**Product**
A myoelectric right hand with five moving fingers and a wrist turned by hand, for adults with a forearm prosthesis. Wearers want a natural-looking hand that holds bags, pens and keys.

**Market**
- We are a specialist maker and sell through prosthetics dealers, who fit and service the hand with small tools.
- 1,000 a year; works cost below €2,500.

**Use**
- Fist, fingertip pinch and key grip.
- Empty hand from open to fist within 1.2 s.
- At least 4 N at each fingertip and 10 N at the thumb tip, in any position.
- 30 kg on a handle in the closed hand.
- 5 kg on one straight finger, or pressing the thumb open.
- A knock on the back of a finger must not damage it.
- A grip holds without current. If power fails, the wearer can still free the object.
- Wrist turns at least 150° each way and holds against 2 N m.

**Size and mass**
- 490 g with wrist.
- At most 215 mm from socket ring to middle fingertip; palm at most 95 mm wide, thumb excluded.

**Must fit**
- Socket lamination ring for a Ø47 × 15 mm spigot, with four radial M3 screws.
- Two lithium cells in the socket: 7.2 V nominal, 43 W at most. Two-pole plug, 3.96 mm pitch.
- Electrodes on a four-pole plug, 1.25 mm pitch.
- Settings by Bluetooth.

**Environment and standard**
- Dry daily use; no washing.
- ISO 22523, external limb prostheses.

**Our shop and suppliers**
Laser cutting, bending, milling, turning, gear cutting, grinding, welding, 3D printing and electronics assembly in house. Suppliers offer plastic and rubber moulding, sand, die and investment casting, metal injection moulding, forging, springs, stamping, heat treatment and plating.

## Design

**1. The straight finger sets the loads**

The tip will curl with the knuckle, so a force on the pad works through more than the finger's length. On the middle finger the tip first turns 2.27 times as fast as the first segment. A push 42.5 mm along the tip therefore has an effective lever of 44 + 42.5 × 2.27 = 140 mm. The drive's pull acts only 7.3 mm from the knuckle when the finger is open, and 12 mm in the fist.

- 5 kg on the pad: 49 N × 140 / 7.3 = 940 N in the drive.
- 5 kg at 25 mm along the tip: about 670 N.
- 5 kg pressing the thumb open: 49 N × 97 / 10.6 = 450 N.

**2. Five motors, and a thumb swung by hand**

A sixth motor could swing the thumb between side and opposition. It would add cost and mass where both are tight. I let the other hand swing it through 90°, with detents for key grip and pinch. This also helps in a power failure: the grip stays shut, and the thumb swings aside to free a pinched object.

**3. A screw that holds, with its motor alongside**

A cord drive would need a brake to hold 30 kg without current. An M4 × 0.7 screw locks itself: its slope of about 0.06 is below the greased friction of 0.09.

Motor and screw in line would need about 75 mm in the palm, where I have 68. The hand could grow by that much, but the thumb could not: its sleeve would be 30 mm longer. So the motor lies beside the screw, 10 mm away, and drives it through equal spur gears. All five drives share this pattern, which serves the cost aim.

- Finger: 12 mm motor, 16:1. Pull at 1 A: 2.4 mN m × 16 × 2π / 0.7 mm × 0.25 efficiency = 86 N.
- Thumb: 10 mm motor, 28:1, 94 N at 0.7 A.
- Bearings: a 3 × 8 mm thrust bearing is rated 0.6 kN static. That carries the thumb's 450 N but not a finger's 940 N, so fingers get a 6 × 12 mm one of 1.6 kN.
- The push rod is the nut. A key on its two flats stops it turning, and the flats' square ends are the open stop where the encoder is zeroed.

**4. Fingers that curl with one motor and fold under a knock**

A motor in each fingertip would be heavy and weak. Two flat coupling links cross from the knuckle base to the tip and curl it by about 93° over 90° of knuckle travel.

A rigid drive link would send a knock straight into the screw. Instead, a two-piece chain pulls a dowel that rests at the end of two curved slots. A knock folds the finger while the dowel slides along them. A flat-wire spring at the middle joint opens the finger again.

The links are small and highly loaded, so the knuckle bases and chain are 420 stainless, as are the pins. The coupling links are spring stainless.

**5. A thumb bracket in steel**

The bracket's neck, from its hub to the thumb's base pivot, is only about 6.2 × 4.6 mm. I estimate 260 MPa there under a 49 N side push, still to be tested. Cast aluminium would yield, so it is 42CrMo4, quenched and tempered. Three disc springs press its hub between bronze faces with 500 N for about 1 N m of friction. A shim under the shaft's head sets that torque.

**6. One open shell for the palm**

Plates screwed together would put joints in the path from knuckle to wrist. One A356 shell runs from wrist flange to knuckles and is open at the back. The dealer reaches the motor board by one screw and a hooked cover. A 1.4 mm silicone glove with ten ribs is bonded over palm and flanks; its bellows stay free for the thumb.

**7. A wrist that stays put**

A hub turns in an acetal bush. A wave spring presses it with 600 N between two acetal faces: 600 N × (16.4 + 18.4 mm) × 0.15 to 0.20 = 3.1 to 4.2 N m. Two pins stop it at 175° each way, because wires pass through.

**8. Wires and boards**

The controller lies in the spigot with its antenna toward the plastic end cap. The motor board lies under the back cover. Between them, a coil of one and a half turns winds with the wrist, and a grommet grips it in the hub. The thumb's lead is tied to the bracket and keeps its slack in the palm. The controller holds the total to 5.1 A, and an 8 A fuse covers the 6 A that the motor bridges would pass.

**Making 1,000 a year**

- Frame, segments, thumb shells, thumb tip and thumb drive housing: investment cast A356, temper T6 from the foundry. Milling such thin shells from solid would waste most of the metal and time. Bores and seats are machined afterwards. The finger drive housings are milled from 7075-T6, since cast ones would yield under 5 kg on the pad. The steel thumb bracket is cast the same way, then hardened and ground.
- Knuckle bases and chain links: metal injection moulded, since they are small, hard and needed by the thousand. Cores and slides must draw.
- Pins, lead and pivot screws, rods, bushes, spigot, collar and hub: turned.
- Flat links, keys and plates: laser cut. The plates beside the outer knuckles are trim only.
- Gears: hobbed.
- Glove, pads and button: pressed in silicone. Cover and end cap: moulded PC-ABS.
- Bought: motors, thrust bearings, springs other than the finger springs, dowels, clips, screws, plunger, magnet and plugs.

**Assembly and service**

1. Build each drive, set 0.05 mm end play with the gear nut, then run on the rod and key it.
2. Pin each finger to its base.
3. Screw index, middle and ring fingers and their drives into the frame from the palm side, and join the chains with dowels.
4. Fit the thumb, set its friction and screw in the plunger, then fit the little finger.
5. Add hub, spigot and controller, then the motor board.
6. Bond the glove, hook in the cover and drive its screw.
7. Zero each digit and test its force.

The motor board is easy to reach. The fuse needs the hand off its socket and the end cap unscrewed. A finger drive is not easy to reach: the bonded glove must come off first. That misses service with small tools and stays open: the glove needs a fastening that dealers can undo, or the buyer must agree to drives being changed at our works.

**Check against the brief**

- Mass: missed. I estimate 535 g against 490 g, and the finger release will come on top. I see no cheap way to save 45 g: would the buyer accept a heavier hand?
- Length: met, 13 + 88.5 + 44 + 49 = 194.5 mm of 215 mm. Palm width: met, 84 mm over the ribs, of 95 mm.
- Closing: met, 18.7 mm / 0.7 mm = 26.7 turns, 0.97 s at 1,660 rpm. The thumb takes 0.93 s; 1.2 s are allowed.
- Fingertip force: to be tested. I calculate 4.2 N at full opening on rated current, after the spring's share, a thin margin.
- Thumb force: to be tested. I calculate 94 N × 10.6 / 97 = 10.3 N when open on rated current, a thin margin from which the silicone bellows takes its share. If that is over 0.3 N, the motor must run above its rating: the bridge's limit of 0.89 A gives 13.2 N.
- 30 kg: to be tested. In a fist it puts 75 N × 44 / 12 = 275 N into a drive, and the wrist spring holds 600 N on the wrist's axis. A handle lies further out, and beyond 17 mm this pull starts to tilt the hub. It stops at 0.2 mm across 36 mm, or 0.3°, where the wave spring's three 0.4 mm turns lie flat in their 1.4 mm; whether they take a set is to be tested. The spring presses with 600 N, to keep (600 N × 34.8 mm − 300 N × 16.4 mm) × 0.15 = 2.4 N m under the pull. With 510 N it would keep only 1.9 N m, short of the 2 N m asked; the wrist turns 18% harder for the difference.
- 5 kg on a straight finger: to be tested, with 940 N in the drive. I estimate that a brass push rod would first yield at 715 N and a cast housing at 830 N. That covers the 670 N case with little margin, but not 940 N. So the rod is hard-drawn phosphor bronze, ordered with 1.5 times the brass's yield strength: 715 N × 1.5 = 1,070 N, a margin of 1.14. The housing is milled from 7075-T6, which has more than twice the casting's yield strength and so carries over 1,660 N. Both cost more. The wrist hub starts to tilt at 600 N × 17.3 mm = 10.4 N m, and this load brings 49 N × 181 mm = 8.9 N m.
- 5 kg on the thumb: to be tested; the bearing has a margin of 1.3.
- Knocks: the fold is there; to be tested.
- Grips, and holding without power: provided; to be tested with wearers.
- Natural look: not shown. The fingers are nickel-plated and the silicone is grey-green; wearers must judge whether the colours have to change.
- Release without power: missed for a bag, to be tested for a pinch. Swinging the thumb aside frees a pinch, but a handle in the fist has to slide out sideways. A bag's closed handle can't, so the finger drives need a release that the other hand can work under load without power; it adds mass, and room for it among the drives is still to be found.
- Wrist: the range is met, at 175° each way for the 150° asked. The hold is to be tested: at least 3.1 N m by calculation, of which a 30 kg pull leaves 2.4 N m, since it takes 300 N off the bush's face.
- Power: met only if the current is measured without error, 5.1 A × 8.4 V = 43 W with full cells. The motor bridges' own limits would allow 6 A × 8.4 V = 50 W, so the controller holds the total to 43 / 8.4 = 5.1 A. All drives at their rated current take 4 × 1 A + 0.7 A = 4.7 A, and the boards about 0.1 A, so the limit can be set up to 0.3 A lower to cover the measuring error, which has yet to be worked out.
- Socket ring and plugs: met, with a Ø47 × 15 mm spigot, four radial M3 threads, and plugs of two poles at 3.96 mm and four at 1.25 mm.
- Bluetooth: to be tested, since the metal spigot shortens its range.
- Dry use: open, greased joints suit it, but their wear in daily use needs an endurance test. They would not stand washing.
- ISO 22523: to be tested.
- Cost: not costed; the parts and labour must be added up against the €2,500 before release. The hand-swung thumb, the common drive and casting serve it.

The model that follows doesn't have the finger release, which must come before production.

design.py (build123d, millimetres) builds the pieces and their assembly, and ends with product, the parts list, where each made piece names the folder of its shop programs. Part 1 of 3:

FILE: design.py
"""Five-finger myoelectric right hand with a passive wrist.

Hand frame: x from the top of the collar to the fingertips, y toward the little finger, z out of the palm.
Digit frames: X along the digit, Y along its pins, Z the side toward which it bends.
"""
import cmath
import math
from bisect import bisect
from functools import cache
from itertools import accumulate

from build123d import *


ROLL, PITCH, WRIST_HEIGHT = 66, -1, 41
FINGER_POSE, FINGER_RANGE = 4, 90
SWING_POSE, SWING_SIDE, SWING_OPPOSED = 43, 14, 104  # the thumb's plane, from the plane of the palm
SWING_DETENTS = 16, 67  # key grip, and pinch on the index
THUMB_POSE, THUMB_OPEN = 36, 50  # from the hand's long axis; 31 at most while the swing's Hall sensor finds the thumb beside the palm
WRIST_RANGE = 175

# ---- Wrist (its pieces stand along their own z, which is the hand's x)
SPIGOT_D, SPIGOT_END, SPIGOT_SHOULDER, SPIGOT_BORE = 47, -28, -13, 39  # fits the 47 x 15 lamination ring of the socket
COLLAR_D, COLLAR_START, COLLAR_BEVEL, COLLAR_LIP = 53, -10.7, -4.5, -1.5
NECK_D, NECK_PITCH, NECK_START, NECK_END, NECK_BORE = 42, 0.75, COLLAR_START, -7.1, 32
JOURNAL_D, HUB_END, HUB_NECK_D, HUB_FLANGE_D, HUB_FLANGE = 30, -12, 33, 40, (-5.7, -3.7)
HUB_CUP_D, HUB_FLOOR, HUB_BORE, PILOT_D, PILOT_END, GROMMET_BORE = 27.4, -2.2, 15, 17, 1.8, 4.2
HUB_SCREW_R, HUB_SCREW_ANGLES = 11, (55, 125, 235, 305)
STOP_R, STOP_PIN_D, JOURNAL_PLAY, PILOT_PLAY = 18.3, 1.5, 0.15, 0.05
STOP_HEIGHT, STOP_PEG_L, COIL_ROOM_D, COIL_ROOM_START = 1.2, 3.1, 44, -21
SOCKET_SCREW_AT, SOCKET_SCREW_ANGLES = -23.5, (61, 151, 241, 331)
SLIT_ANGLE, SLIT, LOCK_R, LOCK_AT, LOCK_SEAT, SPANNER_ANGLE = 143, 0.5, 23.7, -7.4, 2.5, 77
CAP_FACE, CAP_WALL, CAP_SCREW_R, CAP_SCREW_ANGLES = -30.2, 2.2, 21.2, (16, 136, 256)
LEAD_HOLE, LEAD_HOLE_SIZE = (-13.5, 0), (13, 7)
CONTROLLER_D, CONTROLLER_AT, CONTROLLER_SCREWS, BOARD_T = 36, -25.7, ((-2, 14.5), (-2, -14.5)), 1

# ---- Palm. Rows: x, y0, y1, z0, z1, fullness of the palm side, of the back, widest line, depth of the palm's hollow
PALM_START, FLANGE_END = 0.3, 4.3
PALM = (
    (PALM_START, -23.5, 23.5, -23.5, 23.5, 2, 2, 0, 0),
    (3, -24.5, 24.5, -23, 23, 2.1, 2.1, 0, 0),
    (10, -30, 31, -22.5, 21, 2.4, 2.9, 0, 0),
    (18, -34.5, 36.5, -22.5, 19, 2.9, 3.9, 0, 0),
    (30, -37.5, 40, -22.5, 17.5, 3.4, 4.7, 0, 0.5),
    (45, -39.5, 41.5, -22.5, 15.5, 4, 5.2, 0, 1.5),
    (60, -40.5, 42, -22, 14.5, 4.8, 5.2, 0, 3),
    (74, -41, 42, -21.5, 13.5, 5.2, 5, 0, 3.2),
    (88, -40, 41.5, -20, 13, 5.2, 4.6, 0, 3.2),
    (101, -38, 40, -18, 13, 5.2, 4.2, 0, 3.2),
)
SKIN, UNDER_SKIN, FRAME_INSIDE = 1.4, 1.5, 2.8  # depths below the outer surface
GLOVE_EDGE = ((70, -50), (70, -40), (70, -28), (69.5, -13), (67.5, 5), (65, 22), (62.5, 40), (61.5, 50))
WALL_FRONT = ((72.5, -36), (73, -29), (74, -18), (74.5, -7), (73, 6), (71, 17), (68.5, 28), (67.5, 37))
KNUCKLE_EDGE = ((90, -48), (95.5, -39), (98, -30), (96.5, -19.5), (99.5, -9), (96.5, 1.5), (97, 11), (93.5, 22), (93, 31), (90, 41), (84, 50))
KNUCKLE_EDGE_Z, KNUCKLE_RAKE, RIM, SEAM, RIM_SEAM_Z = -17, 0.4, 2, 0.3, -1.7
VALLEYS, VALLEY_R, VALLEY_DEPTH = tuple(zip((79, 83, 79), KNUCKLE_EDGE[3:8:2])), 26, 0.65  # where each starts, and where it ends between two knuckles
WALL_T, WALL_HOLE_D, WALL_HOLE_Z, RAIL_BOTTOM, WALL_BEVEL = 2.3, 9.4, 8, -9.5, (1.8, 0.8)
DECK = ((-37.3, -4.5), (-28, -4.5), (-27, -5), (-9, -5), (-8, -6.5), (14, -6.5), (26, -4.5), (39.2, -4.5))  # y, z
DECK_UNDERSIDE = ((-50, RAIL_BOTTOM), (-24, RAIL_BOTTOM), (-12, -11), (6, -12), (15, -12), (26, RAIL_BOTTOM), (50, RAIL_BOTTOM))
RIB_R, RIB_FIRST, RIB_PITCH, RIB_SKEW, RIB_FOOT = 1.2, 62, 4.2, 0.11, -6
RIB_ENDS = (-35.5, -35.5, -8.5, -0.5, 5, 9, 12, 14.5, 16.5, 19)
FOLDS = (((22.5, -18.5, 19.5), 21.5, 10, 9), ((22, -22, 23.5), 21, 22, 10), ((23, -25.8, 28), 18.7, 31, 14))  # centre, radius, tilts
GLOVE_SEAM, GLOVE_SEAM_R, LIP_R = ((40, -23.5), (44, -25), (47.5, -28.5), (51, -33), (54, -35)), 0.2, 0.8
FOLD_NECKS, NECK_SHIFT = (14.5, 12.3), (-1.5, -1)
BUTTON_AT, BUTTON_SIZE, BUTTON_FACE = (70, 1), (10, 7), -21.7
MOTOR_BOARD_Z, SWITCH_HEIGHT = -14.2, 1.5
BOARD_SCREWS, POST_SIZE = ((32, -16.4), (29.6, 16.2), (56, 0.5)), (4.4, 3.2)
HEM, HEM_Y, HEM_TOP = (25, 46), ((-33.2, -36.2), (35.5, 38.2)), -8.7
STUDS, STUD_D = ((64.5, -17.7), (63, 0.7), (59.5, 18.9)), 2.4
COVER_FEET, TONGUE_AT, TONGUE_W, TONGUE_T, TONGUE_SLOT = ((49, -33.6), (49, 35.2)), (2.5, -5.7, -18.4), 4.4, 1.2, 1.5
CENTRE_PLATE, CENTRE_PLATE_SCREW, EDGE_PLATES, PLATE_T = (80.5, 1.1), 6.5, ((81, -34.6, -4), (75.4, 36.4, 7)), 1.2

# ---- Drive unit: X along the lead screw from the housing's seat, the motor below it
MODULE, TEETH, GEAR_W, TOOTH_W, GEAR_HUB_D, BACKLASH = 0.5, 20, 3, 2, 6, 0.05
CENTRES = MODULE * TEETH
FINGER_MOTOR_D, THUMB_MOTOR_D, MOTOR_L, NOSE_D, NOSE_PITCH, NOSE_L, SHAFT_D, SHAFT_FLAT = 12, 10, 33, 6, 0.5, 4, 3, 1
SCREW_D, LEAD, SCREW_START, SCREW_TAIL, SCREW_NECK_D = 4, 0.7, 3.3, -10.5, 3.1
HOUSING_T, THRUST_SEAT, THRUST_W, THRUST_D, TUBE_R, TUBE_FLAT, ROD_D, ROD_HOME = 4.5, -1.3, 3.5, 8, 4.1, -3.8, 6, 3.4
GEAR_AT, NUT_T = THRUST_SEAT - THRUST_W - GEAR_W, 2.4
MOTOR_PLATE = (0j, 5.4), (-1j * CENTRES, 4.6)  # centre and radius round the screw, round the motor
# A ball thrust bearing takes the grip's pull; a push goes from the screw's collar to the flange of a bronze bush.
# The gear floats on its flat, so that the bonded nut sets the end play
# 5 kg on a finger's pad pull with up to 930 N: its larger bearing lies on a spigot of the housing and on the gear's hub
FINGER_THRUST_W, FINGER_THRUST_D, THRUST_SPIGOT, GEAR_SHOULDER = 4.5, 12, (6.1, 1), (8.5, 0.3)
FINGER_THRUST_SEAT = GEAR_AT + TOOTH_W + GEAR_SHOULDER[1] + FINGER_THRUST_W
BUSH_SEAT, SCREW_BUSH_D, SCREW_BUSH_FLANGE, END_PLAY, SCREW_COLLAR_D = 0.5, 4.5, 0.7, 0.05, 5.6
SCREW_COLLAR, FLAT_END = (BUSH_SEAT + SCREW_BUSH_FLANGE + END_PLAY, 2.2), GEAR_AT + GEAR_W + 0.4
FINGER_TUBE, FINGER_SCREW, FINGER_ROD, FINGER_KEY, FINGER_FLATS = 31.5, 27, 29.5, 25.6, (3.2, 23.6)
THUMB_TUBE, THUMB_SCREW, THUMB_ROD, THUMB_KEY, THUMB_FLATS = 21, 18.5, 21.5, 17.4, (3.4, 15.6)
# A forked key straddles each rod's two flats; their square ends are the open stop, at which the encoder is zeroed
KEY_T, KEY_GAP, KEY_R, ROD_FLAT = 1.2, 5.2, 5.2, 2.5
# A finger drive is screwed under the palm by two lugs; the front one butts on two buttresses of the knuckle wall
MOUNT_Z, MOUNT_Y, MOUNT_L, MOUNT_HEAD, BUTTRESS_Y = 4.4, 6.4, 4.4, 6.5, (4, 6)
MOUNTS = (MOUNT_L / 2, -4.5), (FINGER_TUBE - MOUNT_L / 2, 4.5)

# ---- Fingers: knuckle (x, y, z), fan, length of the first segment. Points in a digit's plane are X + Zj
FINGERS = {
    "index": ((87, -28.8, -1.5), -4.3, 38),
    "middle": ((88.5, -8.6, -3), -0.5, 44),
    "ring": ((86.5, 11.3, -4), 3.4, 38),
    "little": ((82.5, 30.7, -1.5), 6.8, 34),
}
DRIVE_AT, ROD_Z, DRIVE_PIN, SLOT_MID, SLOT_END = -58.8, 6.5, 10.3 + 8.7j, 14.4 + 7.6j, 17.9 + 4.9j
SHORT_LINK, DRIVE_LINK, LINK_W, LINK_EYE, CLEVIS_GAP, FORK_GAP = 5.2, 12.2, 6, 2.1, 2.8, 2.5
BASE_PIN, TIP_PIN, COUPLER_T, EYE = 5 - 5j, 3.3 + 5.8j, 0.8, 2.3
LUG_Y, COUPLER_Y, SPRING_GAP_Y, CHEEK_Y, TIP_CHEEK_Y = 1.4, 1.5, 2.6, 3.5, 3.75
KNUCKLE_EARS, MIDDLE_EARS, EAR_R, EAR_STEP, WINDOW_Y, SLOT_PAD = (3.65, 5.7), (3.9, 5.2), 2.9, 4.5, 3.35, 6.4
PIVOT_D, PIN_D, PLAY = 2.5, 2, 0.04
SEAT_Z, SEAT_W, FOOT_T, FOOT_SCREWS = -4.5, 7.2, 2.6, (-10, -5.6)
PIN_RELIEF_Y, HEEL_NOTCH_Y = 4.4, 3.6  # the link pins' tails and clips pass the first segment by 0.75, and by 0.45 with all side play taken up
SEGMENT_WALL, SPRING_SEAT, CRADLE_WALL, HEEL_GAP = 1.15, -5.2, 1.8, 0.15
WIRE, COIL_R, COIL_PITCH, COILS, SPRING_LEGS, SPRING_SPLAY, SPRING_RISE, SPRING_PRELOAD = (1, 0.35), 3.4, 0.38, 12, (9, 7), 4.2, 10, 80
ARBOR_D, COIL_FLOAT = 5, 0.55  # the coil stays a tenth wider than its arbor in the fist, and has room to lean on it
COIL_ROOM, PAD_COLLAR = COIL_R + WIRE[0] / 2 + COIL_FLOAT, 6.5
LONG_TIP = ((3.5, -6.4, 6.4, -6.2, 7.4), (7, -6.9, 6.9, -6.2, 7.7), (15, -6.5, 6.5, -5.2, 7.7), (25, -6, 6, -3.6, 8.1), (35, -5.7, 5.7, 0, 11.3), (42.5, -5, 5, 3.6, 13.4)), 49, 2.6
SHORT_TIP = ((3.5, -6.3, 6.3, -6.2, 7.4), (7, -6.7, 6.7, -6.2, 7.7), (13, -6.2, 6.2, -5, 7.8), (19, -5.7, 5.7, -3.2, 8.4), (25, -5.3, 5.3, -0.8, 10.2), (30, -4.8, 4.8, 1.8, 11.5)), 36, 2.3

# ---- Thumb. The bracket's X is the swing axis; the body's origin lies on its centre line beside the base pivot
SWING_AT, THUMB_PLANE, SWING_HUB, SWING_HUB_R, SWING_LUG, SWING_D, CAST_PLAY = (-16, 8), -8, (7.1, 14.5), 6, (15, 16.8), 4, 0.15
SECTOR_R, SECTOR_W, PLUNGER_D, PLUNGER_L, PLUNGER_BLOCK, KEY_BAR, SWING_PLATE_T = 10, 3.8, 6, 15, 4.3, 3, 0.6
DETENT_AT, DETENT_FACE, OPENING_EDGE, BLOCK_BACK = SWING_HUB[1] - SECTOR_W / 2, SECTOR_R + 0.3, SECTOR_R + 3.3, SECTOR_R + 7.5
ARM_W, ARM_T, ARM_FILLET, STACK_RELIEF = 6.2, 4.6, 4, 2.9
BASE_DOWEL_D, BASE_DOWEL_FIT = 3, 0.01  # ISO 8734 m6, pressed into a seat that is ground to N6
MAGNET_D, MAGNET_L, MAGNET_AT, MAGNET_SEAT, MAGNET_ANGLE = 4, 5, 11.5, 4.3, 35
BASE_PIVOT, CRANK, TIP_CRANK, CRANK_ANGLE = 19 - 33j, 12.5, 7.5, 65
BODY_PIVOT, TIP_PIVOT, TIP_LINK_PIN, SLEEVE_SCREW, SHELL_SCREW = -4j, 67 + 7.5j, 0.5 - 11.5j, 41 + 1j, 24 + 11j
THUMB_DRIVE_AT, THUMB_LINK, BOOT_END, SLEEVE_END = 48.5 + 5j, 18.5, 34, 60.5
TIP_LINK_Y, TIP_LINK_T, THUMB_LUG_Y, BAR_Y, BAR_END, BOSS_Y = 5.7, 1, 4.45, 7.4, 9.8, 3.5
# The sleeve screws lie in one line: a rib above and one below the motor plate keep the drive from tilting its gears into the shells
NEST_W, NEST_Z, NEST_PLAY = 1.5, 8.5, (0.1, 0.2)  # play above, below
LINK_GUIDE_Y = TIP_LINK_Y - 0.05  # the motor plate's flanks keep the tip links off the pinion
ROD_ROOM, TAIL_ROOM = 0.7, 0.5  # round the rod, and round the lead screw's tail
THUMB_BODY = ((-9, -10.5, 10.5, -13.5, 13.5), (18, -10.5, 10.5, -13, 13.5), (BOOT_END, -9.7, 9.7, -12, 12), (44, -9.6, 9.6, -11.7, 11.8),
              (54, -9.6, 9.6, -12.1, 12), (SLEEVE_END, -9.7, 9.7, -12.7, 12))
THUMB_TIP = ((-3.6, -8.2, 8.2, -17, 3), (3, -8.3, 8.3, -16.5, 3.5), (11, -8.1, 8.1, -15, 3.1), (19, -7.3, 7.3, -13.4, 1.8)), 32.5, -1.2
BOOT = ((-BOOT_END, -11, 11, -13.3, 13.3), (-26, -11.8, 11.8, -14.3, 14.4), (-14, -14, 14, -16, 16.3), (-1, -16, 16, -17, 18)), 17, 1
BOOT_WALL = 1.3

HAND = Pos(0, 0, WRIST_HEIGHT) * Rot(0, PITCH, 0) * Rot(ROLL, 0, 0)
ALONG, ACROSS = Plane.YZ.location, Rot(-90, 0, 0)  # lay a piece's z along X, along Y
SUB, COMMON = Mode.SUBTRACT, Mode.INTERSECT


# ---------------------------------------------------------------- Sketches, lofts and holes
def radial(length, degrees):
    return cmath.rect(length, math.radians(degrees))


def heading(way):
    return math.degrees(cmath.phase(way))


def xy(p):
    return p.real, p.imag


def xyz(p, y=0):
    return p.real, y, p.imag


def crossing(a, reach_a, b, reach_b, hand):
    """Where two links from a and b meet, left (1) or right (-1) of the line from a to b."""
    span = abs(b - a)
    along = (reach_a**2 - reach_b**2 + span**2) / (2 * span)
    return a + (b - a) / span * complex(along, hand * math.sqrt(reach_a**2 - along**2))


def filled(edges, plane):
    face = Face(Wire(edges))
    return plane * (face if face.normal_at().Z > 0 else -face)


def outline(corners, plane=Plane.XY):
    """A polygon of corners (x, y) or (x, y, radius)."""
    points, turns, edges = [complex(*c[:2]) for c in corners], [], []
    for k, (p, corner) in enumerate(zip(points, corners)):
        if len(corner) == 2:
            turns.append((p, None, p))
            continue
        back, on = ((q - p) / abs(q - p) for q in (points[k - 1], points[(k + 1) % len(points)]))
        half = abs(cmath.phase(on / back)) / 2
        leg, sag = corner[2] / math.tan(half), corner[2] / math.sin(half) - corner[2]
        turns.append((p + back * leg, p + (back + on) / abs(back + on) * sag, p + on * leg))
    for (a, mid, b), following in zip(turns, turns[1:] + turns[:1]):
        if mid is not None:
            edges.append(Edge.make_three_point_arc(xy(a), xy(mid), xy(b)))
        if abs(following[0] - b) > 1e-6:
            edges.append(Edge.make_line(xy(b), xy(following[0])))
    return filled(edges, plane)


def curved(curve, corners, plane=Plane.XY):
    """A spline, closed by straight lines through the corners."""
    path = [curve[-1], *corners, curve[0]]
    return filled([Edge.make_spline([Vector(*p) for p in curve]), *(Edge.make_line(a, b) for a, b in zip(path, path[1:]))], plane)


def belt(circles, plane=Plane.XY):
    """The outline that a belt takes anticlockwise round circles (centre, radius); a negative radius is a hollow."""
    spans, edges = [], []
    for (a, ra), (b, rb) in zip(circles, [*circles[1:], circles[0]]):
        out = (b - a) / abs(b - a) * cmath.exp(-1j * math.acos((ra - rb) / abs(b - a)))
        spans.append((a + out * ra, b + out * rb))
    for k, (centre, r) in enumerate(circles):
        start, end = spans[k - 1][1], spans[k][0]
        sweep_angle = cmath.phase((end - centre) / (start - centre)) % math.copysign(math.tau, r)
        edges.append(Edge.make_three_point_arc(xy(start), xy(centre + (start - centre) * cmath.exp(0.5j * sweep_angle)), xy(end)))
        edges.append(Edge.make_line(*map(xy, spans[k])))
    return filled(edges, plane)


def oblong(x0, x1, y0, y1, plane=Plane.XY, radius=0):
    return outline([(*p, radius) if radius else p for p in ((x0, y0), (x1, y0), (x1, y1), (x0, y1))], plane)


def disc(centre, radius, plane=Plane.XY):
    return plane * (Pos(*centre) * Face(Wire.make_circle(radius)))


def side(y=0):
    """The plane of X and Z at y; it faces -Y."""
    return Plane.XZ.offset(-y)


def plan(z):
    return Plane.XY.offset(z)


def station(x):
    return Plane.YZ.offset(x)


def evenly(rows, count):
    """Rows at even steps, on curves that pass through the given ones and never overshoot them."""
    steps = [math.hypot(b[0] - a[0], max(abs(v - u) for u, v in zip(a[1:5], b[1:5]))) for a, b in zip(rows, rows[1:])]
    rates = [[(v - u) / h for u, v in zip(a, b)] for a, b, h in zip(rows, rows[1:], steps)]
    slopes = [rates[0], *([2 * p * q / (p + q) if p * q > 0 else 0 for p, q in zip(a, b)] for a, b in zip(rates, rates[1:])), rates[-1]]
    out = []
    for i in range(count):
        s, k = i * sum(steps) / (count - 1), 0
        while k < len(steps) - 1 and s > steps[k]:
            s, k = s - steps[k], k + 1
        t, h = s / steps[k], steps[k]
        weights = (1 + 2 * t) * (1 - t) ** 2, t * t * (3 - 2 * t), t * (1 - t) ** 2 * h, t * t * (t - 1) * h
        out.append([sum(w * v for w, v in zip(weights, values)) for values in zip(rows[k], rows[k + 1], slopes[k], slopes[k + 1])])
    return out


def on_row(row, degrees, draft):
    """A point of a row's section, whose flanks lean in from the widest line by the draft."""
    x, y0, y1, z0, z1, above, below, mid, hollow = row
    c, s = xy(radial(1, degrees))
    high, power = (z1 - mid, above) if s > 0 else (z0 - mid, below)
    rise = abs(s) ** (2 / power)
    y = (y0 + y1) / 2 + ((y1 - y0) / 2 - math.tan(math.radians(draft)) * abs(high) * rise) * math.copysign(abs(c) ** (2 / power), c)
    return Vector(x, y, mid + rise * (high - (s > 0) * hollow * math.exp(-(((y - 5) / 17) ** 2))))


def spaced(points, shares):
    """Points at these shares of a polyline's length."""
    run = [0, *accumulate((b - a).length for a, b in zip(points, points[1:]))]
    spots = [(min(bisect(run, run[-1] * share), len(run) - 1) - 1, run[-1] * share) for share in shares]
    return [points[i] + (points[i + 1] - points[i]) * ((s - run[i]) / (run[i + 1] - run[i])) for i, s in spots]


def inset(rows, wall):
    near = [(rows[max(k - 1, 0)], rows[min(k + 1, len(rows) - 1)]) for k in range(len(rows))]
    return [(r[0], *(r[i] + wall * math.hypot(1, (b[i] - a[i]) / (b[0] - a[0])) * (1 if i % 2 else -1) for i in range(1, 5)), *r[5:]) for r, (a, b) in zip(rows, near)]


def plain(rows, fullness):
    return [(*r[:5], fullness, fullness, (r[3] + r[4]) / 2, 0) for r in rows]


def domed(shape, fullness, wall=0):
    """Rows of (rows, end of the dome, rise of the dome's centre line)."""
    rows, end, rise = shape
    rows = inset(rows, wall)
    x, y0, y1, z0, z1 = rows[-1]
    for degrees in (20, 38, 54, 68, 78, 85):
        size, share = xy(radial(1, degrees))
        mid, half = (z0 + z1) / 2 + rise * share, (z1 - z0) / 2 * size
        rows.append((x + (end - wall - x) * share, y0 * size, y1 * size, mid - half, mid + half))
    return plain(rows, fullness)


def sculpted(rows, count=24, around=20, draft=0, seam=-50):
    """A smooth solid along X through the rows."""
    wires = []
    for row in evenly(rows, count):
        points = spaced([on_row(row, seam + k, draft) for k in range(361)], [k / around for k in range(around)])
        wires.append(Wire([Edge.make_spline(points, periodic=True, parameters=list(range(around + 1)))]))
    return Solid.make_loft(wires)


COARSE = {1.6: 0.35, 2: 0.4, 2.5: 0.45, 3: 0.5, 4: 0.7, 6: 1}
X, Y, Z = Vector(1, 0, 0), Vector(0, 1, 0), Vector(0, 0, 1)


def hole(at, along, d, depth, **more):
    return {"at": [round(v, 3) for v in Vector(at)], "along": [round(v, 5) + 0 for v in along], "d": d, "depth": round(depth, 2), **more}


def reamed(at, along, d, depth):
    return hole(at, along, round(d - 0.2, 1), depth, ream=d)


def tapped(at, along, d, thread, pitch=None):
    step = pitch or COARSE[d]
    return hole(at, along, round(d - step, 2), thread + 3 * step + 0.3 * d, tap=d, tap_depth=thread, **({"pitch": pitch} if pitch else {}))


def bores(holes):
    """The room that drills, reamers, taps and countersinks leave."""
    rooms = []
    for h in holes:
        r, wide = h["d"] / 2, h.get("ream", h.get("tap", h["d"])) / 2
        full, mouth = h["depth"] - 0.6 * r, h.get("countersink", 0) / 2
        reach = h.get("tap_depth", full - 0.5)
        start = [(mouth, -0.01), (wide, mouth - wide)] if mouth else [(wide, -0.01)]
        points = [(0, -0.01), *start, *([(wide, reach), (r, reach)] if wide > r else []), (r, full), (0, h["depth"])]
        rooms.append(Plane(h["at"], z_dir=h["along"]).location * Solid.revolve(outline(points, Plane.XZ), 360, Axis.Z))
    return rooms


def drilled(blank, holes):
    with BuildPart() as part:
        add(blank)
        add(bores(holes), mode=SUB)
    return part.part


def turned(profile):
    with BuildPart() as part:
        revolve(outline(profile, Plane.XZ), Axis.Z)
    return part.part


def ring(bore, outside, start, end):
    return turned([(bore / 2, start), (outside / 2, start), (outside / 2, end), (bore / 2, end)])


def spot(place, *point):
    return (place * Pos(*point)).position


def way(place, direction):
    return spot(place, *direction) - place.position


def planar(at, degrees=0, y=0):
    """A place in a digit's plane."""
    return Pos(*xyz(at, y)) * Rot(0, -degrees, 0)


def knuckle(finger):
    at, fan, _ = FINGERS[finger]
    return Pos(*at) * Rot(0, 0, fan)


# ---------------------------------------------------------------- Wrist
SPIGOT_HOLES = [
    *(tapped((*xy(radial(SPIGOT_D / 2, a)), SOCKET_SCREW_AT), (*xy(radial(-1, a)), 0), 3, 5.2) for a in SOCKET_SCREW_ANGLES),
    *(tapped((*xy(radial(CAP_SCREW_R, a)), SPIGOT_END), Z, 1.6, 3.6) for a in CAP_SCREW_ANGLES),
    reamed((0, -STOP_R, NECK_END), -Z, STOP_PIN_D - 0.02, 4.8),
]
RELIEF_D, RELIEF_W, SPIGOT_FLOOR = 40.8, 1.1, -12.4
COLLAR_BORE = HUB_NECK_D + 0.4


def make_socket_spigot():
    r, flange, neck = SPIGOT_D / 2, COLLAR_D / 2, NECK_D / 2
    with BuildPart() as part:
        revolve(outline([
            (SPIGOT_BORE / 2, SPIGOT_END + 0.3), (SPIGOT_BORE / 2 + 0.3, SPIGOT_END), (r - 0.3, SPIGOT_END), (r, SPIGOT_END + 0.3),
            (r, SPIGOT_SHOULDER), (flange - 0.3, SPIGOT_SHOULDER), (flange, SPIGOT_SHOULDER + 0.3), (flange, NECK_START - 0.2), (flange - 0.2, NECK_START),
            (RELIEF_D / 2, NECK_START), (RELIEF_D / 2, NECK_START + RELIEF_W), (neck, NECK_START + RELIEF_W), (neck, NECK_END - 0.5), (neck - 0.5, NECK_END),
            (NECK_BORE / 2 + 0.3, NECK_END), (NECK_BORE / 2, NECK_END - 0.3), (NECK_BORE / 2, SPIGOT_FLOOR),
            (COIL_ROOM_D / 2, SPIGOT_FLOOR), (COIL_ROOM_D / 2, COIL_ROOM_START), (SPIGOT_BORE / 2, COIL_ROOM_START),
        ], Plane.XZ), Axis.Z)
        add(bores(SPIGOT_HOLES), mode=SUB)
    return part.part


LOCK_RECESS = 4.2
COLLAR_HOLES = [hole((LOCK_R, LOCK_SEAT, LOCK_AT), -Y, 2.2, LOCK_SEAT + 0.6), tapped((LOCK_R, -SLIT / 2, LOCK_AT), -Y, 2, 6),
                hole((*xy(radial(COLLAR_D / 2, SPANNER_ANGLE)), LOCK_AT), (*xy(radial(-1, SPANNER_ANGLE)), 0), 2.5, 3.5)]


def make_wrist_collar():
    """A slit ring nut: run up to the spigot's shoulder with a hook spanner, it loads the wave spring; a tangential screw locks it."""
    r = COLLAR_D / 2
    with BuildPart() as part:
        revolve(outline([
            (NECK_D / 2, COLLAR_START), (r - 0.2, COLLAR_START), (r, COLLAR_START + 0.2), (r, COLLAR_BEVEL), (SPIGOT_D / 2 + 0.2, 0),
            (COLLAR_BORE / 2, 0), (COLLAR_BORE / 2, COLLAR_LIP), (NECK_D / 2, COLLAR_LIP),
        ], Plane.XZ), Axis.Z)
        extrude(oblong(0, r + 1, COLLAR_START - 1, 1, side()), SLIT / 2, both=True, mode=SUB)
        extrude(belt([(complex(x, LOCK_AT), LOCK_RECESS / 2) for x in (LOCK_R, r + 1)], side(LOCK_SEAT)), -15, mode=SUB)
        add(bores(COLLAR_HOLES), mode=SUB)
    return part.part


HUB_HOLES = [
    *(hole((*xy(radial(HUB_SCREW_R, a)), PALM_START), -Z, 2.7, 4) for a in HUB_SCREW_ANGLES),
    reamed((0, STOP_R, HUB_FLANGE[1]), -Z, STOP_PIN_D - 0.02, 3.4),
]


def make_wrist_hub():
    journal, pilot = (JOURNAL_D - JOURNAL_PLAY) / 2, (PILOT_D - PILOT_PLAY) / 2
    with BuildPart() as part:
        revolve(outline([
            (HUB_CUP_D / 2, HUB_END), (journal - 0.4, HUB_END), (journal, HUB_END + 0.4), (journal, HUB_FLANGE[0]), (HUB_FLANGE_D / 2, HUB_FLANGE[0]),
            (HUB_FLANGE_D / 2, HUB_FLANGE[1]), (HUB_NECK_D / 2, HUB_FLANGE[1]), (HUB_NECK_D / 2, PALM_START - 0.3), (HUB_NECK_D / 2 - 0.3, PALM_START),
            (pilot, PALM_START), (pilot, PILOT_END - 0.3), (pilot - 0.3, PILOT_END), (HUB_BORE / 2 + 0.3, PILOT_END), (HUB_BORE / 2, PILOT_END - 0.3),
            (HUB_BORE / 2, HUB_FLOOR + 0.5), (HUB_BORE / 2 + 0.5, HUB_FLOOR), (HUB_CUP_D / 2, HUB_FLOOR),
        ], Plane.XZ), Axis.Z)
        add(bores(HUB_HOLES), mode=SUB)
    return part.part


BUSH_D, BUSH_FLANGE_D = NECK_BORE + 0.08, 34.6  # the press closes the bore by as much, which leaves the journal 0.07


def make_wrist_bush():
    return turned([
        (JOURNAL_D / 2, HUB_END), (BUSH_D / 2 - 0.3, HUB_END), (BUSH_D / 2, HUB_END + 0.6), (BUSH_D / 2, NECK_END), (BUSH_FLANGE_D / 2, NECK_END),
        (BUSH_FLANGE_D / 2, HUB_FLANGE[0]), (JOURNAL_D / 2 + 0.4, HUB_FLANGE[0]), (JOURNAL_D / 2, HUB_FLANGE[0] - 0.4),
    ])


def make_stop_peg():
    return dowel(STOP_PIN_D, STOP_PEG_L)


FRICTION_T = 0.8


def make_friction_ring():
    return ring(HUB_NECK_D + 0.8, HUB_FLANGE_D, 0, FRICTION_T)


def make_end_cap():
    r, inside, lip = SPIGOT_D / 2 - 0.1, CAP_FACE + CAP_WALL, SPIGOT_BORE / 2 - 0.1
    with BuildPart() as part:
        revolve(outline([
            (0, CAP_FACE), (r - 0.1, CAP_FACE, 0.4), (r, inside), (lip, inside), (lip - 0.1, inside + 1.7), (lip - 0.4, inside + 2),
            (lip - 1.1, inside + 2), (lip - 1.2, inside - 0.4), (0, inside - 0.4),
        ], Plane.XZ), Axis.Z)
        for at in CONTROLLER_SCREWS:
            extrude(disc(at, 1.7, plan(inside - 0.5)), CONTROLLER_AT - inside + 0.5, taper=1.5)
            extrude(disc(at, 0.55, plan(CONTROLLER_AT)), -3.6, mode=SUB)
        with BuildSketch(plan(CAP_FACE)):
            with Locations(LEAD_HOLE):
                SlotOverall(*LEAD_HOLE_SIZE, rotation=90)
        extrude(amount=CAP_WALL, mode=SUB)
        add(bores([hole((*xy(radial(CAP_SCREW_R, a)), CAP_FACE), Z, 1.8, 4, countersink=3.1) for a in CAP_SCREW_ANGLES]), mode=SUB)
    return part.part


# ---------------------------------------------------------------- Palm
PALM_DRAFT = 2


@cache
def palm(depth=0):
    return sculpted(inset(evenly(PALM, 22), depth), 22, 44, PALM_DRAFT, seam=-80)


def behind(edge, shift=0, z0=-40, z1=60, start=-5):
    """All that lies on the wrist's side of a line across the palm."""
    line = [(x + shift, y) for x, y in edge]
    return Solid.extrude(curved(line, [(start, line[-1][1]), (start, line[0][1])], plan(z0)), Z * (z1 - z0))


def within_knuckles(shift=0):
    """All that lies behind the raked, wavy edge at the knuckles."""
    line = [(x + shift + KNUCKLE_RAKE * 15, y) for x, y in KNUCKLE_EDGE]
    return Solid.extrude(curved(line, [(-5, line[-1][1]), (-5, line[0][1])], plan(KNUCKLE_EDGE_Z - 15)), Vector(-KNUCKLE_RAKE, 0, 1) * 70)


@cache
def cover_zone(gap=0):
    """The back cover's share of the skin."""
    def flank(y, step):
        top = gap - 1.5
        return outline([(8.5 - gap, -31), (12.5 - gap, -19.5 + gap, 8), (23, -10 + gap, 16), (step - 8, -10 + gap, 10), (step - gap, top, 2), (110, top), (110, -31)], side(y)).outer_wire()
    return Solid.make_loft([flank(-47, 69), flank(49, 60.5)], ruled=True) & within_knuckles(gap - RIM)


def palm_row(x):
    rows = fine_palm_rows()
    k = bisect([r[0] for r in rows], x)
    share = (x - rows[k - 1][0]) / (rows[k][0] - rows[k - 1][0])
    return [a + (b - a) * share for a, b in zip(rows[k - 1], rows[k])]


@cache
def fine_palm_rows():
    return evenly(PALM, 200)


def palm_z(x, y, back=False):
    """The height of the palm's outer surface, or of its back."""
    row = palm_row(x)
    low, high = 0, -180 if back else 180
    for _ in range(30):
        point = on_row(row, (low + high) / 2, PALM_DRAFT)
        low, high = ((low + high) / 2, high) if point.Y > y else (low, (low + high) / 2)
    return round(point.Z, 2)


def knuckle_valleys():
    """Three shallow blends in the back, which widen toward the gaps between the fingers."""
    valleys = []
    for start, (end, y) in VALLEYS:
        sections = []
        for share in (-0.2, 0.15, 0.5, 0.85, 1.2):
            x = start + (end - start) * share
            out = Vector(0, (palm_z(x, y + 3, True) - palm_z(x, y - 3, True)) / 6, -1).normalized()
            sections.append(Wire.make_circle(VALLEY_R, Plane(Vector(x, y, palm_z(x, y, True)) + out * (VALLEY_R - VALLEY_DEPTH * share), x_dir=-Z, z_dir=X)))
        valleys.append(Solid.make_loft(sections))
    return valleys


def grip_rib(number):
    """A half-round rib that runs from the little finger's edge across the palm."""
    start, path = RIB_FIRST - number * RIB_PITCH, []
    point = Vector(start, 40, 0)
    for half_degrees in range(-60, 360):
        for _ in range(2):
            point = on_row(palm_row(start - RIB_SKEW * point.Y), half_degrees / 2, PALM_DRAFT)
        if point.Z > RIB_FOOT and point.Y > RIB_ENDS[number]:
            path.append(point)
    spine = Edge.make_spline(spaced(path, [k / 15 for k in range(16)]))
    nose = [(RIB_R * (1 - math.cos(math.radians(a))), RIB_R * math.sin(math.radians(a))) for a in (15, 40, 65, 90)] + [(1.8, RIB_R), (2.8, RIB_R)]
    count = round(spine.length / 2.5)
    stops = [*nose, *((4.3 + (spine.length - 8.6) * k / count, RIB_R) for k in range(count + 1)), *((spine.length - s, r) for s, r in nose[::-1])]
    sections = []
    for s, radius in stops:
        tangent = spine.tangent_at(s / spine.length)
        sections.append(Wire.make_circle(radius, Plane(spine.position_at(s / spine.length), x_dir=X.cross(tangent), z_dir=tangent)))
    return Solid.make_loft(sections)


def fold_place(number):
    centre, _, lean, rake = FOLDS[number]
    return Pos(*centre) * Rot(0, rake, 0) * Rot(lean, 0, 0)


def fold(number, inside=False):
    """One dish of the bellows round the thumb's root, or the room in it."""
    r = FOLDS[number][1]
    deep = (15, 10, 9)[number]
    if inside:
        profile = [(0, SKIN - deep), (r - 6.2, SKIN - deep), (r - 1.3, -1.1, 0.5), (0, -1.1)]
    else:
        profile = [(0, -deep), (r - 5.2, -deep), (r + 0.8, 0.3, 1.1), (0, 0.3)]
    return fold_place(number) * Rot(0, 0, -80) * Solid.revolve(outline(profile, Plane.XZ), 360, Axis.Z)


def glove_seams():
    """The mould's fine parting beads: from the bellows across the web, and along the back of the boot."""
    web = Edge.make_spline([Vector(x, y) for x, y in GLOVE_SEAM])
    paths = ([Vector(x, y, palm_z(x, y)) for x, y, _ in (web @ (k / 9) for k in range(10))],
             [spot(THUMB_BODY_PLACE, -row[0], 0, row[3]) for row in evenly(domed(BOOT, 2.2), 28)[1:20]])
    beads = []
    for spine in map(Edge.make_spline, paths):
        beads.append(Solid.make_loft([Wire.make_circle(GLOVE_SEAM_R, Plane(spine @ (k / 20), x_dir=Y.cross(spine % (k / 20)), z_dir=spine % (k / 20))) for k in range(21)]))
    return beads


@cache
def glove_outside():
    with BuildPart() as part:
        add(palm())
        add(behind(GLOVE_EDGE, -0.1), mode=COMMON)
        for number in range(len(FOLDS)):
            add(fold(number))
        add(THUMB_BODY_PLACE * boot_body())
        add([*(grip_rib(number) for number in range(len(RIB_ENDS))), *glove_seams()])
    return part.part


def glove_hems():
    """Two lips that hook under the frame's rails."""
    return [Solid.extrude(outline([(HEM[0], a), (HEM[1], b), (HEM[1], 1.2 * b), (HEM[0], 1.2 * a)], plan(HEM_TOP)), Z * -2) for a, b in HEM_Y]


def glove_studs():
    """Three mushroom studs that locate the glove's front edge on the frame while its adhesive cures."""
    r, under = STUD_D / 2, -FRAME_INSIDE - 0.3
    profile = outline([(0, under - 1.2), (r - 0.3, under - 1.2), (r + 0.5, under - 0.3), (r + 0.5, under), (r, under), (r, -0.7), (0, -0.7)], Plane.XZ)
    return [Pos(x, y, palm_z(x, y)) * Solid.revolve(profile, 360, Axis.Z) for x, y in STUDS]


def bellows_rooms():
    necks = [fold_place(number) * Solid.extrude(disc(NECK_SHIFT, r, plan(-1.3)), Z * 2.1) for number, r in enumerate(FOLD_NECKS)]
    return [*(fold(number, inside=True) for number in range(len(FOLDS))), *necks, THUMB_BODY_PLACE * boot_body(BOOT_WALL)]


def make_glove():
    """Silicone of 20 Shore A. Its palm and flanks are bonded to the primed frame right out to their edges, on 0.1 of silicone adhesive.
    Bellows and boot stay free, and the boot slides along the thumb's sleeve as the thumb swings."""
    with BuildPart() as part:
        add(glove_outside())
        add(palm(SKIN) - glove_hems() - glove_studs(), mode=SUB)
        for room in bellows_rooms():
            add(room, mode=SUB)
        add([cover_zone(0.1), cover_tongue()], mode=SUB)
    return part.part


FRONT_BOSS = CENTRE_PLATE[0] + CENTRE_PLATE_SCREW, CENTRE_PLATE[1], -13.2


def cover_bosses():
    """The front screw's boss, and two feet that stand on the rails."""
    x, y, top = FRONT_BOSS
    with BuildPart() as part:
        add(Solid.make_cone(1.9, 1.6, 12, Plane((x, y, top - 12))))
        extrude(disc((x, y), 0.64, plan(top)), -5.3, mode=SUB)
        for x, y in COVER_FEET:
            extrude(outline([(x - 0.7, RAIL_BOTTOM - 12), (x + 0.7, RAIL_BOTTOM - 12), (x + 0.5, RAIL_BOTTOM), (x - 0.5, RAIL_BOTTOM)], side(y)), -math.copysign(8, y))
    return part.part


def cover_tongue():
    """Reaches under the glove's cuff into a slot of the wrist flange, so that one screw at the knuckles frees the cover."""
    x, y, z = TONGUE_AT
    low, t = z - 1.4, TONGUE_T
    corners = [(x, z + t), (x, z + 0.4), (x + 0.5, z), (5.2, z), (9, low), (11.4, low), (11.5, low - 2.3), (12.9, low - 2.3), (12.8, low + t, 0.8), (9.2, low + t), (5.4, z + t)]
    return Solid.extrude(outline(corners, side(y - TONGUE_W / 2)), Y * TONGUE_W)


def oval(grow, z):
    return plan(z) * (Pos(*BUTTON_AT) * Face(Wire([Edge.make_ellipse(BUTTON_SIZE[0] + grow, BUTTON_SIZE[1] + grow)])))


BUTTON_SEAT, BUTTON_LEDGE, BUTTON_WAIST, BUTTON_GAP = -19.3, -20.4, -0.6, 0.5


def button_seat():
    return Solid.make_loft([oval(2.6, BUTTON_SEAT - 1.8).outer_wire(), oval(1.8, BUTTON_SEAT).outer_wire()])


def button_recess():
    return Solid.make_loft([oval(0.05, BUTTON_SEAT - 4).outer_wire(), oval(-0.05, BUTTON_LEDGE).outer_wire()])


@cache
def cover_room():
    return palm(SKIN) - cover_bosses() - button_seat()


def make_back_cover():
    with BuildPart() as part:
        add(palm())
        add(cover_zone(), mode=COMMON)
        add(cover_room(), mode=SUB)
        for valley in knuckle_valleys():
            add(valley, mode=SUB)
        add(button_recess(), mode=SUB)
        extrude(oval(BUTTON_WAIST, BUTTON_SEAT), -2, mode=SUB)
        add(cover_tongue())
    return part.part


def make_button():
    """A soft key: its groove snaps over the cover's ledge, and its face bends until the stem presses the switch."""
    stem = MOTOR_BOARD_Z - BOARD_T - SWITCH_HEIGHT - BUTTON_GAP
    with BuildPart() as part:
        loft([oval(-1.2, BUTTON_FACE), oval(-0.1, BUTTON_FACE + 0.6), oval(-0.1, BUTTON_LEDGE)], ruled=True)
        extrude(oval(BUTTON_WAIST, BUTTON_LEDGE), BUTTON_SEAT - BUTTON_LEDGE)
        extrude(oval(1.5, BUTTON_SEAT), 0.7)
        loft([oval(-1.9, BUTTON_FACE + 1.5), oval(-1.6, BUTTON_SEAT + 0.7)], mode=SUB)
        extrude(disc(BUTTON_AT, 1.7, plan(BUTTON_FACE + 1)), stem - BUTTON_FACE - 1, taper=3)
    return part.part


def frame_window():
    """The opening between wrist flange, side rails and knuckle wall."""
    line = [(x - WALL_T, y) for x, y in WALL_FRONT]
    return curved(line, [(60, 38.4), (45, 38), (30, 36.4), (18.5, 32.7), (10, 26), (FLANGE_END, 19), (FLANGE_END, -19), (10, -25), (18.5, -30.8), (30, -33.9), (45, -36), (62, -37)], plan(-30))


def knuckle_bay():
    """The open bay ahead of the knuckle wall, and the fall of its side walls."""
    with BuildPart() as part:
        extrude(curved(((76, -38.5), (73.6, -37.9), *WALL_FRONT, (68.6, 39.2), (71, 40)), [(110, 39), (110, -37)], plan(-10)), 40)
        extrude(outline([*DECK, (DECK[-1][0], -0.1), (45, 5), (45, 40), (-45, 40), (-45, 5), (DECK[0][0], -0.1)], station(60)), 60, mode=COMMON)
        extrude(outline([(86, -3.5), (98, -14.5), (110, -14.5), (110, -3.5)], side(-29)), 60, dir=(-0.06, 1, 0))
        extrude(outline([(75, 20), (77.5, 4.5, 4), (110, -4), (110, 20)], side(-45)), 92, dir=(-0.07, 1, 0))
    return part.part


def wall_bevel():
    """The facet along the top of the knuckle wall; it runs out toward both flanks."""
    (wide, deep), front, sections = WALL_BEVEL, Edge.make_spline([Vector(*p) for p in WALL_FRONT]), []
    for k in range(25):
        x, y, _ = front @ (k / 24)
        z = palm_z(x, y) - deep * min(1, 0.7 * min(k, 24 - k) - 0.9)
        sections.append(outline([(x + wide / 3, z - deep / 3), (x + wide / 3, z + 2 * deep), (x - 2 * wide, z + 2 * deep)], side(y)).outer_wire())
    return Solid.make_loft(sections)


def drive_mount():
    """Pads and screw bosses for a finger drive, and the two buttresses that take its thrust to the knuckle wall."""
    near, far = BUTTRESS_Y
    with BuildPart() as part:
        for at in MOUNTS:
            extrude(disc(at, 3.3, plan(KEY_R + 0.1)), 14)
        extrude(oblong(0.2, MOUNT_L - 0.2, -MOUNT_Y - 0.2, -2.4, plan(MOUNT_Z), 0.8), 2)
        extrude(oblong(FINGER_TUBE - MOUNT_L + 0.2, FINGER_TUBE + 0.5, -MOUNT_Y, MOUNT_Y + 0.2, plan(MOUNT_Z)), 14)
        for y in (far, -near):
            extrude(outline([(FINGER_TUBE, 18), (FINGER_TUBE, -2), (FINGER_TUBE + 14, -14), (FINGER_TUBE + 14, 18)], side(y)), far - near)
    return part.part


def swing_lug():
    """The wall that carries the swing shaft's front end, the plunger's block, whose faces are the stops, and the bar that keys the swing plate."""
    (y, z), (start, end), half = SWING_AT, SWING_LUG, PLUNGER_BLOCK
    with BuildPart() as part:
        extrude(outline([(-40, z - 1), (y, z - 1), (y, z - half), (y + BLOCK_BACK, z - half), (y + BLOCK_BACK, 25), (-40, 25)], station(start)), end - start)
        extrude(disc(SWING_AT, SWING_HUB_R, station(start)), end - start)
        extrude(outline([(y - 2.6, 25), (y - 2.6, z - 2.7, 2.5), (y + 2.6, z - 2.7, 2.5), (y + 2.6, 25)], station(start)), 9.8)
        extrude(outline([(y + DETENT_FACE, z - half), (y + BLOCK_BACK, z - half), (y + BLOCK_BACK, 25), (y + OPENING_EDGE, 25), (y + OPENING_EDGE, z + half), (y + DETENT_FACE, z + half)],
                        station(DETENT_AT - half)), end - DETENT_AT + half)
        extrude(oblong(y + DETENT_FACE, y + OPENING_EDGE, z - KEY_BAR / 2, z + KEY_BAR / 2, station(FLANGE_END - 1)), 6)
        extrude(finger_drive("index") * disc((0, 0), THRUST_ROOM + 0.3, station(GEAR_AT + TOOTH_W)), FINGER_THRUST_W, mode=SUB)
        add(palm(UNDER_SKIN + 0.6), mode=COMMON)
    return part.part


def thumb_opening():
    corners = [(FLANGE_END, 1), (9.5, 1, 2), (12.5, 9, 1.5), (SWING_LUG[0], 9), (SWING_LUG[0], 30), (FLANGE_END, 30)]
    return Solid.extrude(outline(corners, side(SWING_AT[0] + OPENING_EDGE)), Y * -40)


def stack_relief():
    """A recess in the wrist flange: the gap to the lug is 12.1, and the thumb's hub slides in with its washers and its disc springs still free, 11.7 in all."""
    (y, z), r = SWING_AT, SWING_HUB_R + 0.5
    return Solid.extrude(outline([(-40, z - r), (y + r, z - r, r), (y + r, 30), (-40, 30)], station(STACK_RELIEF)), X * (FLANGE_END + 0.5 - STACK_RELIEF))


def finger_drive(finger):
    return knuckle(finger) * Pos(DRIVE_AT, 0, ROD_Z)


def knuckle_pockets():
    cradle = Solid.extrude(outline([(-8.9, 8), (-8.9, -11, 7), (8.9, -11, 7), (8.9, 8)], station(CRADLE_WALL)), X * 20)
    ears = Solid.extrude(oblong(-3.8, 3, -7.7, 7.3, plan(SEAT_Z + 0.5), 1), Z * 10)
    return [knuckle(finger) * room for finger in FINGERS for room in (cradle, ears)]


def rim_seams():
    """A fine groove across each end of the knuckles' rim."""
    layer = Solid.extrude(oblong(78, 100, -50, 50, plan(RIM_SEAM_Z)), Z * SEAM)
    return layer - (layer & palm(0.2) & within_knuckles(-0.2))


@cache
def frame_room():
    return Solid.extrude(frame_window(), Z * 60) & (palm(FRAME_INSIDE) + Solid.make_box(90, 100, 33, Plane((-5, -50, -31))))

@cache
def frame_casting():
    """A shell from the wrist flange to the knuckles, open to the back."""
    with BuildPart() as part:
        add(palm())
        add(within_knuckles(), mode=COMMON)
        for cut in (*knuckle_valleys(), rim_seams()):
            add(cut, mode=SUB)
        add(behind(GLOVE_EDGE) + cover_zone(SEAM) - palm(UNDER_SKIN), mode=SUB)
        add(frame_room() - [finger_drive(finger) * drive_mount() for finger in FINGERS], mode=SUB)
        add([thumb_opening(), stack_relief()], mode=SUB)
        # Room for the motor board under rails and deck
        apron = [(FLANGE_END, -50), (84, -50), *(tuple(spot(knuckle(f), -0.7, 0, 0))[:2] for f in FINGERS), (77, 50), (FLANGE_END, 50)]
        add(Solid.extrude(outline(apron, plan(-30)), Z * 30) & Solid.extrude(outline([*DECK_UNDERSIDE, (50, -29), (-50, -29)], station(0)), X * 100), mode=SUB)
        add(knuckle_bay(), mode=SUB)
        add(wall_bevel(), mode=SUB)
        add(knuckle_pockets(), mode=SUB)
        # Beside the outer fingers the back cover alone is the wall
        for finger, y in (("index", -12), ("little", 0)):
            add(knuckle(finger) * Solid.extrude(oblong(CRADLE_WALL, 20, y, y + 12, plan(-9)), Z * 12) & cover_zone(SEAM + 0.05), mode=SUB)
        extrude(oblong(80, FRONT_BOSS[0] + 2.1, FRONT_BOSS[1] - 2.1, FRONT_BOSS[1] + 2.1, plan(FRONT_BOSS[2]), 2), -10, mode=SUB)
        add(swing_lug())
        extrude(outline([(SWING_LUG[0], 16.4), (SWING_LUG[0] + 4, 19.4), (SWING_LUG[0], 19.4)], side(SWING_AT[0] + OPENING_EDGE)), 5, mode=SUB)
        for finger in FINGERS:
            for at in MOUNTS:
                extrude(finger_drive(finger) * disc(at, 2.15, plan(MOUNT_HEAD)), 12, mode=SUB)
        # Posts that carry the board and back its switch
        length, width = POST_SIZE
        for x, y in BOARD_SCREWS:
            extrude(oblong(x - length / 2, x + length / 2, y - width / 2, y + width / 2, plan(MOTOR_BOARD_Z), 1.5), palm_z(x, y) - 2.2 - MOTOR_BOARD_Z)
        extrude(disc((BUTTON_AT[0] + 3.8, BUTTON_AT[1]), 1.9, plan(MOTOR_BOARD_Z)), RAIL_BOTTOM + 2 - MOTOR_BOARD_Z)
        for y in (-30, 45):
            extrude(oblong(HEM[0] - 1, HEM[1] + 1, -14, HEM_TOP, side(y), 0.8), 15, mode=SUB)
    return part.part


PLUNGER_AT = DETENT_AT, SWING_AT[0] + BLOCK_BACK, SWING_AT[1]
DRIVE_HOLES = [hole(spot(finger_drive(f), *at, MOUNT_HEAD), -Z, 2.4, 3.5, countersink=3.9) for f in FINGERS for at in MOUNTS]
FRAME_HOLES = [
    *(hole(spot(knuckle(f), -12, 0, WALL_HOLE_Z), way(knuckle(f), -X), WALL_HOLE_D, 8.2) for f in FINGERS),
    *(tapped(spot(knuckle(f), x, 0, SEAT_Z), -Z, 2, 5) for f in FINGERS for x in FOOT_SCREWS),
    *(tapped((*at, MOTOR_BOARD_Z), Z, 1.6, 3.8) for at in BOARD_SCREWS),
    *(hole((x, y, palm_z(x, y) - 1), -Z, STUD_D, 3.5) for x, y in STUDS),
    tapped((*CENTRE_PLATE, DECK[4][1]), -Z, 2, 6.3),
    hole((*FRONT_BOSS[:2], DECK[4][1]), -Z, 1.8, 8),
    *(tapped((x, y, DECK[0][1]), -Z, 1.6, 5.8) for x, y, _ in EDGE_PLATES),
    # The plunger, its tap and its key pass through the little finger's flank
    hole((DETENT_AT, 33, SWING_AT[1]), -Y, PLUNGER_D + 0.5, 13),
    tapped(PLUNGER_AT, -Y, PLUNGER_D, 9.3),
]
SWING_SEAT, SWING_THREAD_D, SWING_THREAD = SWING_LUG[0] + 1.8, 3, 4.7
SWING_HOLE = tapped((SWING_SEAT, *SWING_AT), X, SWING_THREAD_D, SWING_THREAD + 0.8) | {"depth": SWING_THREAD + 2.4}


def seat_groove():
    return outline([(3, -SEAT_W / 2), (3, SEAT_W / 2), (FOOT_SCREWS[0] - SEAT_W / 2, SEAT_W / 2, SEAT_W / 2), (FOOT_SCREWS[0] - SEAT_W / 2, -SEAT_W / 2, SEAT_W / 2)], plan(SEAT_Z))


def make_palm_frame():
    with BuildPart() as part:
        add(frame_casting())
        for finger in FINGERS:
            extrude(knuckle(finger) * seat_groove(), 6, mode=SUB)
        # Wrist flange: pilot, hub screws, the slot for the cover's tongue and the swing shaft's seats
        for at, d in (((0, 0), PILOT_D), (SWING_AT, SWING_D + 2)):
            extrude(disc(at, d / 2, station(0)), FLANGE_END + 0.5, mode=SUB)
        _, y, z = TONGUE_AT
        extrude(belt([(complex(y + s * (TONGUE_W / 2 + 0.1), z + TONGUE_SLOT / 2), TONGUE_SLOT / 2) for s in (-1, 1)], station(0)), FLANGE_END + 0.5, mode=SUB)
        extrude(disc(SWING_AT, SWING_D / 2, station(SWING_SEAT)), -3, mode=SUB)
        add(bores([tapped((PALM_START, *xy(radial(HUB_SCREW_R, a))), X, 2.5, 5) for a in HUB_SCREW_ANGLES]), mode=SUB)
        add(bores([SWING_HOLE, *DRIVE_HOLES, *FRAME_HOLES]), mode=SUB)
    return part.part


CENTRE_PLATE_HOLES = [hole((0, 0, PLATE_T), -Z, 2.2, 2.5, countersink=3.8), hole((CENTRE_PLATE_SCREW, 0, PLATE_T), -Z, 1.8, 2.5, countersink=3.1)]
EDGE_PLATE_HOLES = [hole((0, 0, PLATE_T), -Z, 1.8, 2.5, countersink=3.1)]


def centre_plate_outline():
    return outline([(-5.6, -5.8, 0.5), (3.6, -5.8, 0.5), (3.6, -2.2), (8.7, -2.2, 0.5), (8.7, 2.4, 0.5), (2.4, 2.4), (2.4, 5.8, 0.5), (-6.9, 5.4, 0.5)])


def edge_plate_outline():
    return oblong(-6, 2.2, -2.4, 2.4, radius=0.6)


def make_centre_plate():
    with BuildPart() as part:
        extrude(centre_plate_outline(), PLATE_T)
        add(bores(CENTRE_PLATE_HOLES), mode=SUB)
    return part.part


def make_edge_plate():
    with BuildPart() as part:
        extrude(edge_plate_outline(), PLATE_T)
        add(bores(EDGE_PLATE_HOLES), mode=SUB)
    return part.part


# ---------------------------------------------------------------- Drive unit
def motor_bed():
    return outline([(-2.6, TUBE_FLAT), (-7, TUBE_FLAT - 4.4), (7, TUBE_FLAT - 4.4), (2.6, TUBE_FLAT)], station(0))


def housing_casting(thumb):
    """Guide tube and motor plate. A finger's is milled and has two lugs; the thumb's is cast and has a cross bar that its shells grip, and flanks that guide the tip links."""
    tube = THUMB_TUBE if thumb else FINGER_TUBE
    with BuildPart() as part:
        extrude(disc((0, 0), TUBE_R, station(0)), tube)
        if thumb:
            z = (SLEEVE_SCREW - THUMB_DRIVE_AT).imag
            extrude(oblong(-BAR_Y, BAR_Y, z - 2, z + 2.2, station(-HOUSING_T)), HOUSING_T + BAR_END)
            extrude(oblong(-LINK_GUIDE_Y, LINK_GUIDE_Y, -CENTRES - 1, z, station(0)), -HOUSING_T)
            extrude(disc((0, -CENTRES), THUMB_MOTOR_D / 2 + 0.3, station(0)), BAR_END, mode=SUB)
        else:
            # A saddle round the motor backs the thrust seat and ties the motor plate to the tube
            extrude(outline([(-4.8, -7), (4.8, -7), (4.8, MOUNT_Z - 0.1, 3), (-4.8, MOUNT_Z - 0.1, 3)], station(0)), SADDLE_L)
            extrude(motor_bed(), tube, mode=SUB)
            extrude(oblong(-MOUNT_Y, 1.2, -0.5, MOUNT_Z, station(-1), 0.5), MOUNT_L + 1)
            extrude(oblong(-MOUNT_Y, MOUNT_Y, -2, MOUNT_Z, station(tube), 0.5), -MOUNT_L)
        extrude(belt(MOTOR_PLATE, station(0)), -HOUSING_T)
        extrude(disc((0, 0), CORE_R, station(tube)), -CORE_DEPTH, mode=SUB)
    return part.part


def machined_housing(thumb, key, holes):
    with BuildPart() as part:
        add(housing_casting(thumb))
        for d, x in ((ROD_D, BUSH_SEAT + 0.5), (ROD_D - 0.2, BUSH_SEAT), (SCREW_BUSH_D, -HOUSING_T)):
            extrude(disc((0, 0), d / 2, station(x)), FINGER_TUBE, mode=SUB)
        if thumb:
            extrude(disc((0, 0), THRUST_D / 2 + 0.1, station(THRUST_SEAT)), -HOUSING_T, mode=SUB)
        else:
            d, length = THRUST_SPIGOT
            with BuildSketch(station(FINGER_THRUST_SEAT)):
                Circle(THRUST_ROOM)
                Circle(d / 2, mode=SUB)
            extrude(amount=-length, mode=SUB)
            extrude(disc((0, 0), THRUST_ROOM, station(FINGER_THRUST_SEAT - length)), -HOUSING_T, mode=SUB)
        extrude(disc((0, -CENTRES), NOSE_D / 2, station(0)), -HOUSING_T, mode=SUB)
        for y in (ROD_FLAT, -ROD_FLAT - 3):
            extrude(oblong(y, y + 3, -5, 5, station(key)), KEY_SLOT, mode=SUB)
        add(bores(holes), mode=SUB)
    return part.part


CORE_R, CORE_DEPTH, KEY_SLOT, SADDLE_L, THRUST_ROOM = 2, 9, KEY_T + 0.1, 2, FINGER_THRUST_D / 2 + 0.2
MOUNT_HOLES = [tapped((*at, MOUNT_Z), -Z, 2, thread) | {"depth": 8} for at, thread in zip(MOUNTS, (5.8, 4.6))]
BAR_HOLES = [tapped(((THUMB_DRIVE_AT - SLEEVE_SCREW).real, s * BAR_Y, (SLEEVE_SCREW - THUMB_DRIVE_AT).imag), Y * -s, 2, 3.6) for s in (1, -1)]


def make_drive_housing():
    return machined_housing(False, FINGER_KEY, MOUNT_HOLES)


def make_thumb_housing():
    return machined_housing(True, THUMB_KEY, BAR_HOLES)


SCREW_BUSH_END, SCREW_BUSH_FIT, SCREW_BUSH_BORE = THRUST_SEAT + 0.1, SCREW_BUSH_D + 0.03, SHAFT_D + 0.07  # the press closes the bore by 0.03
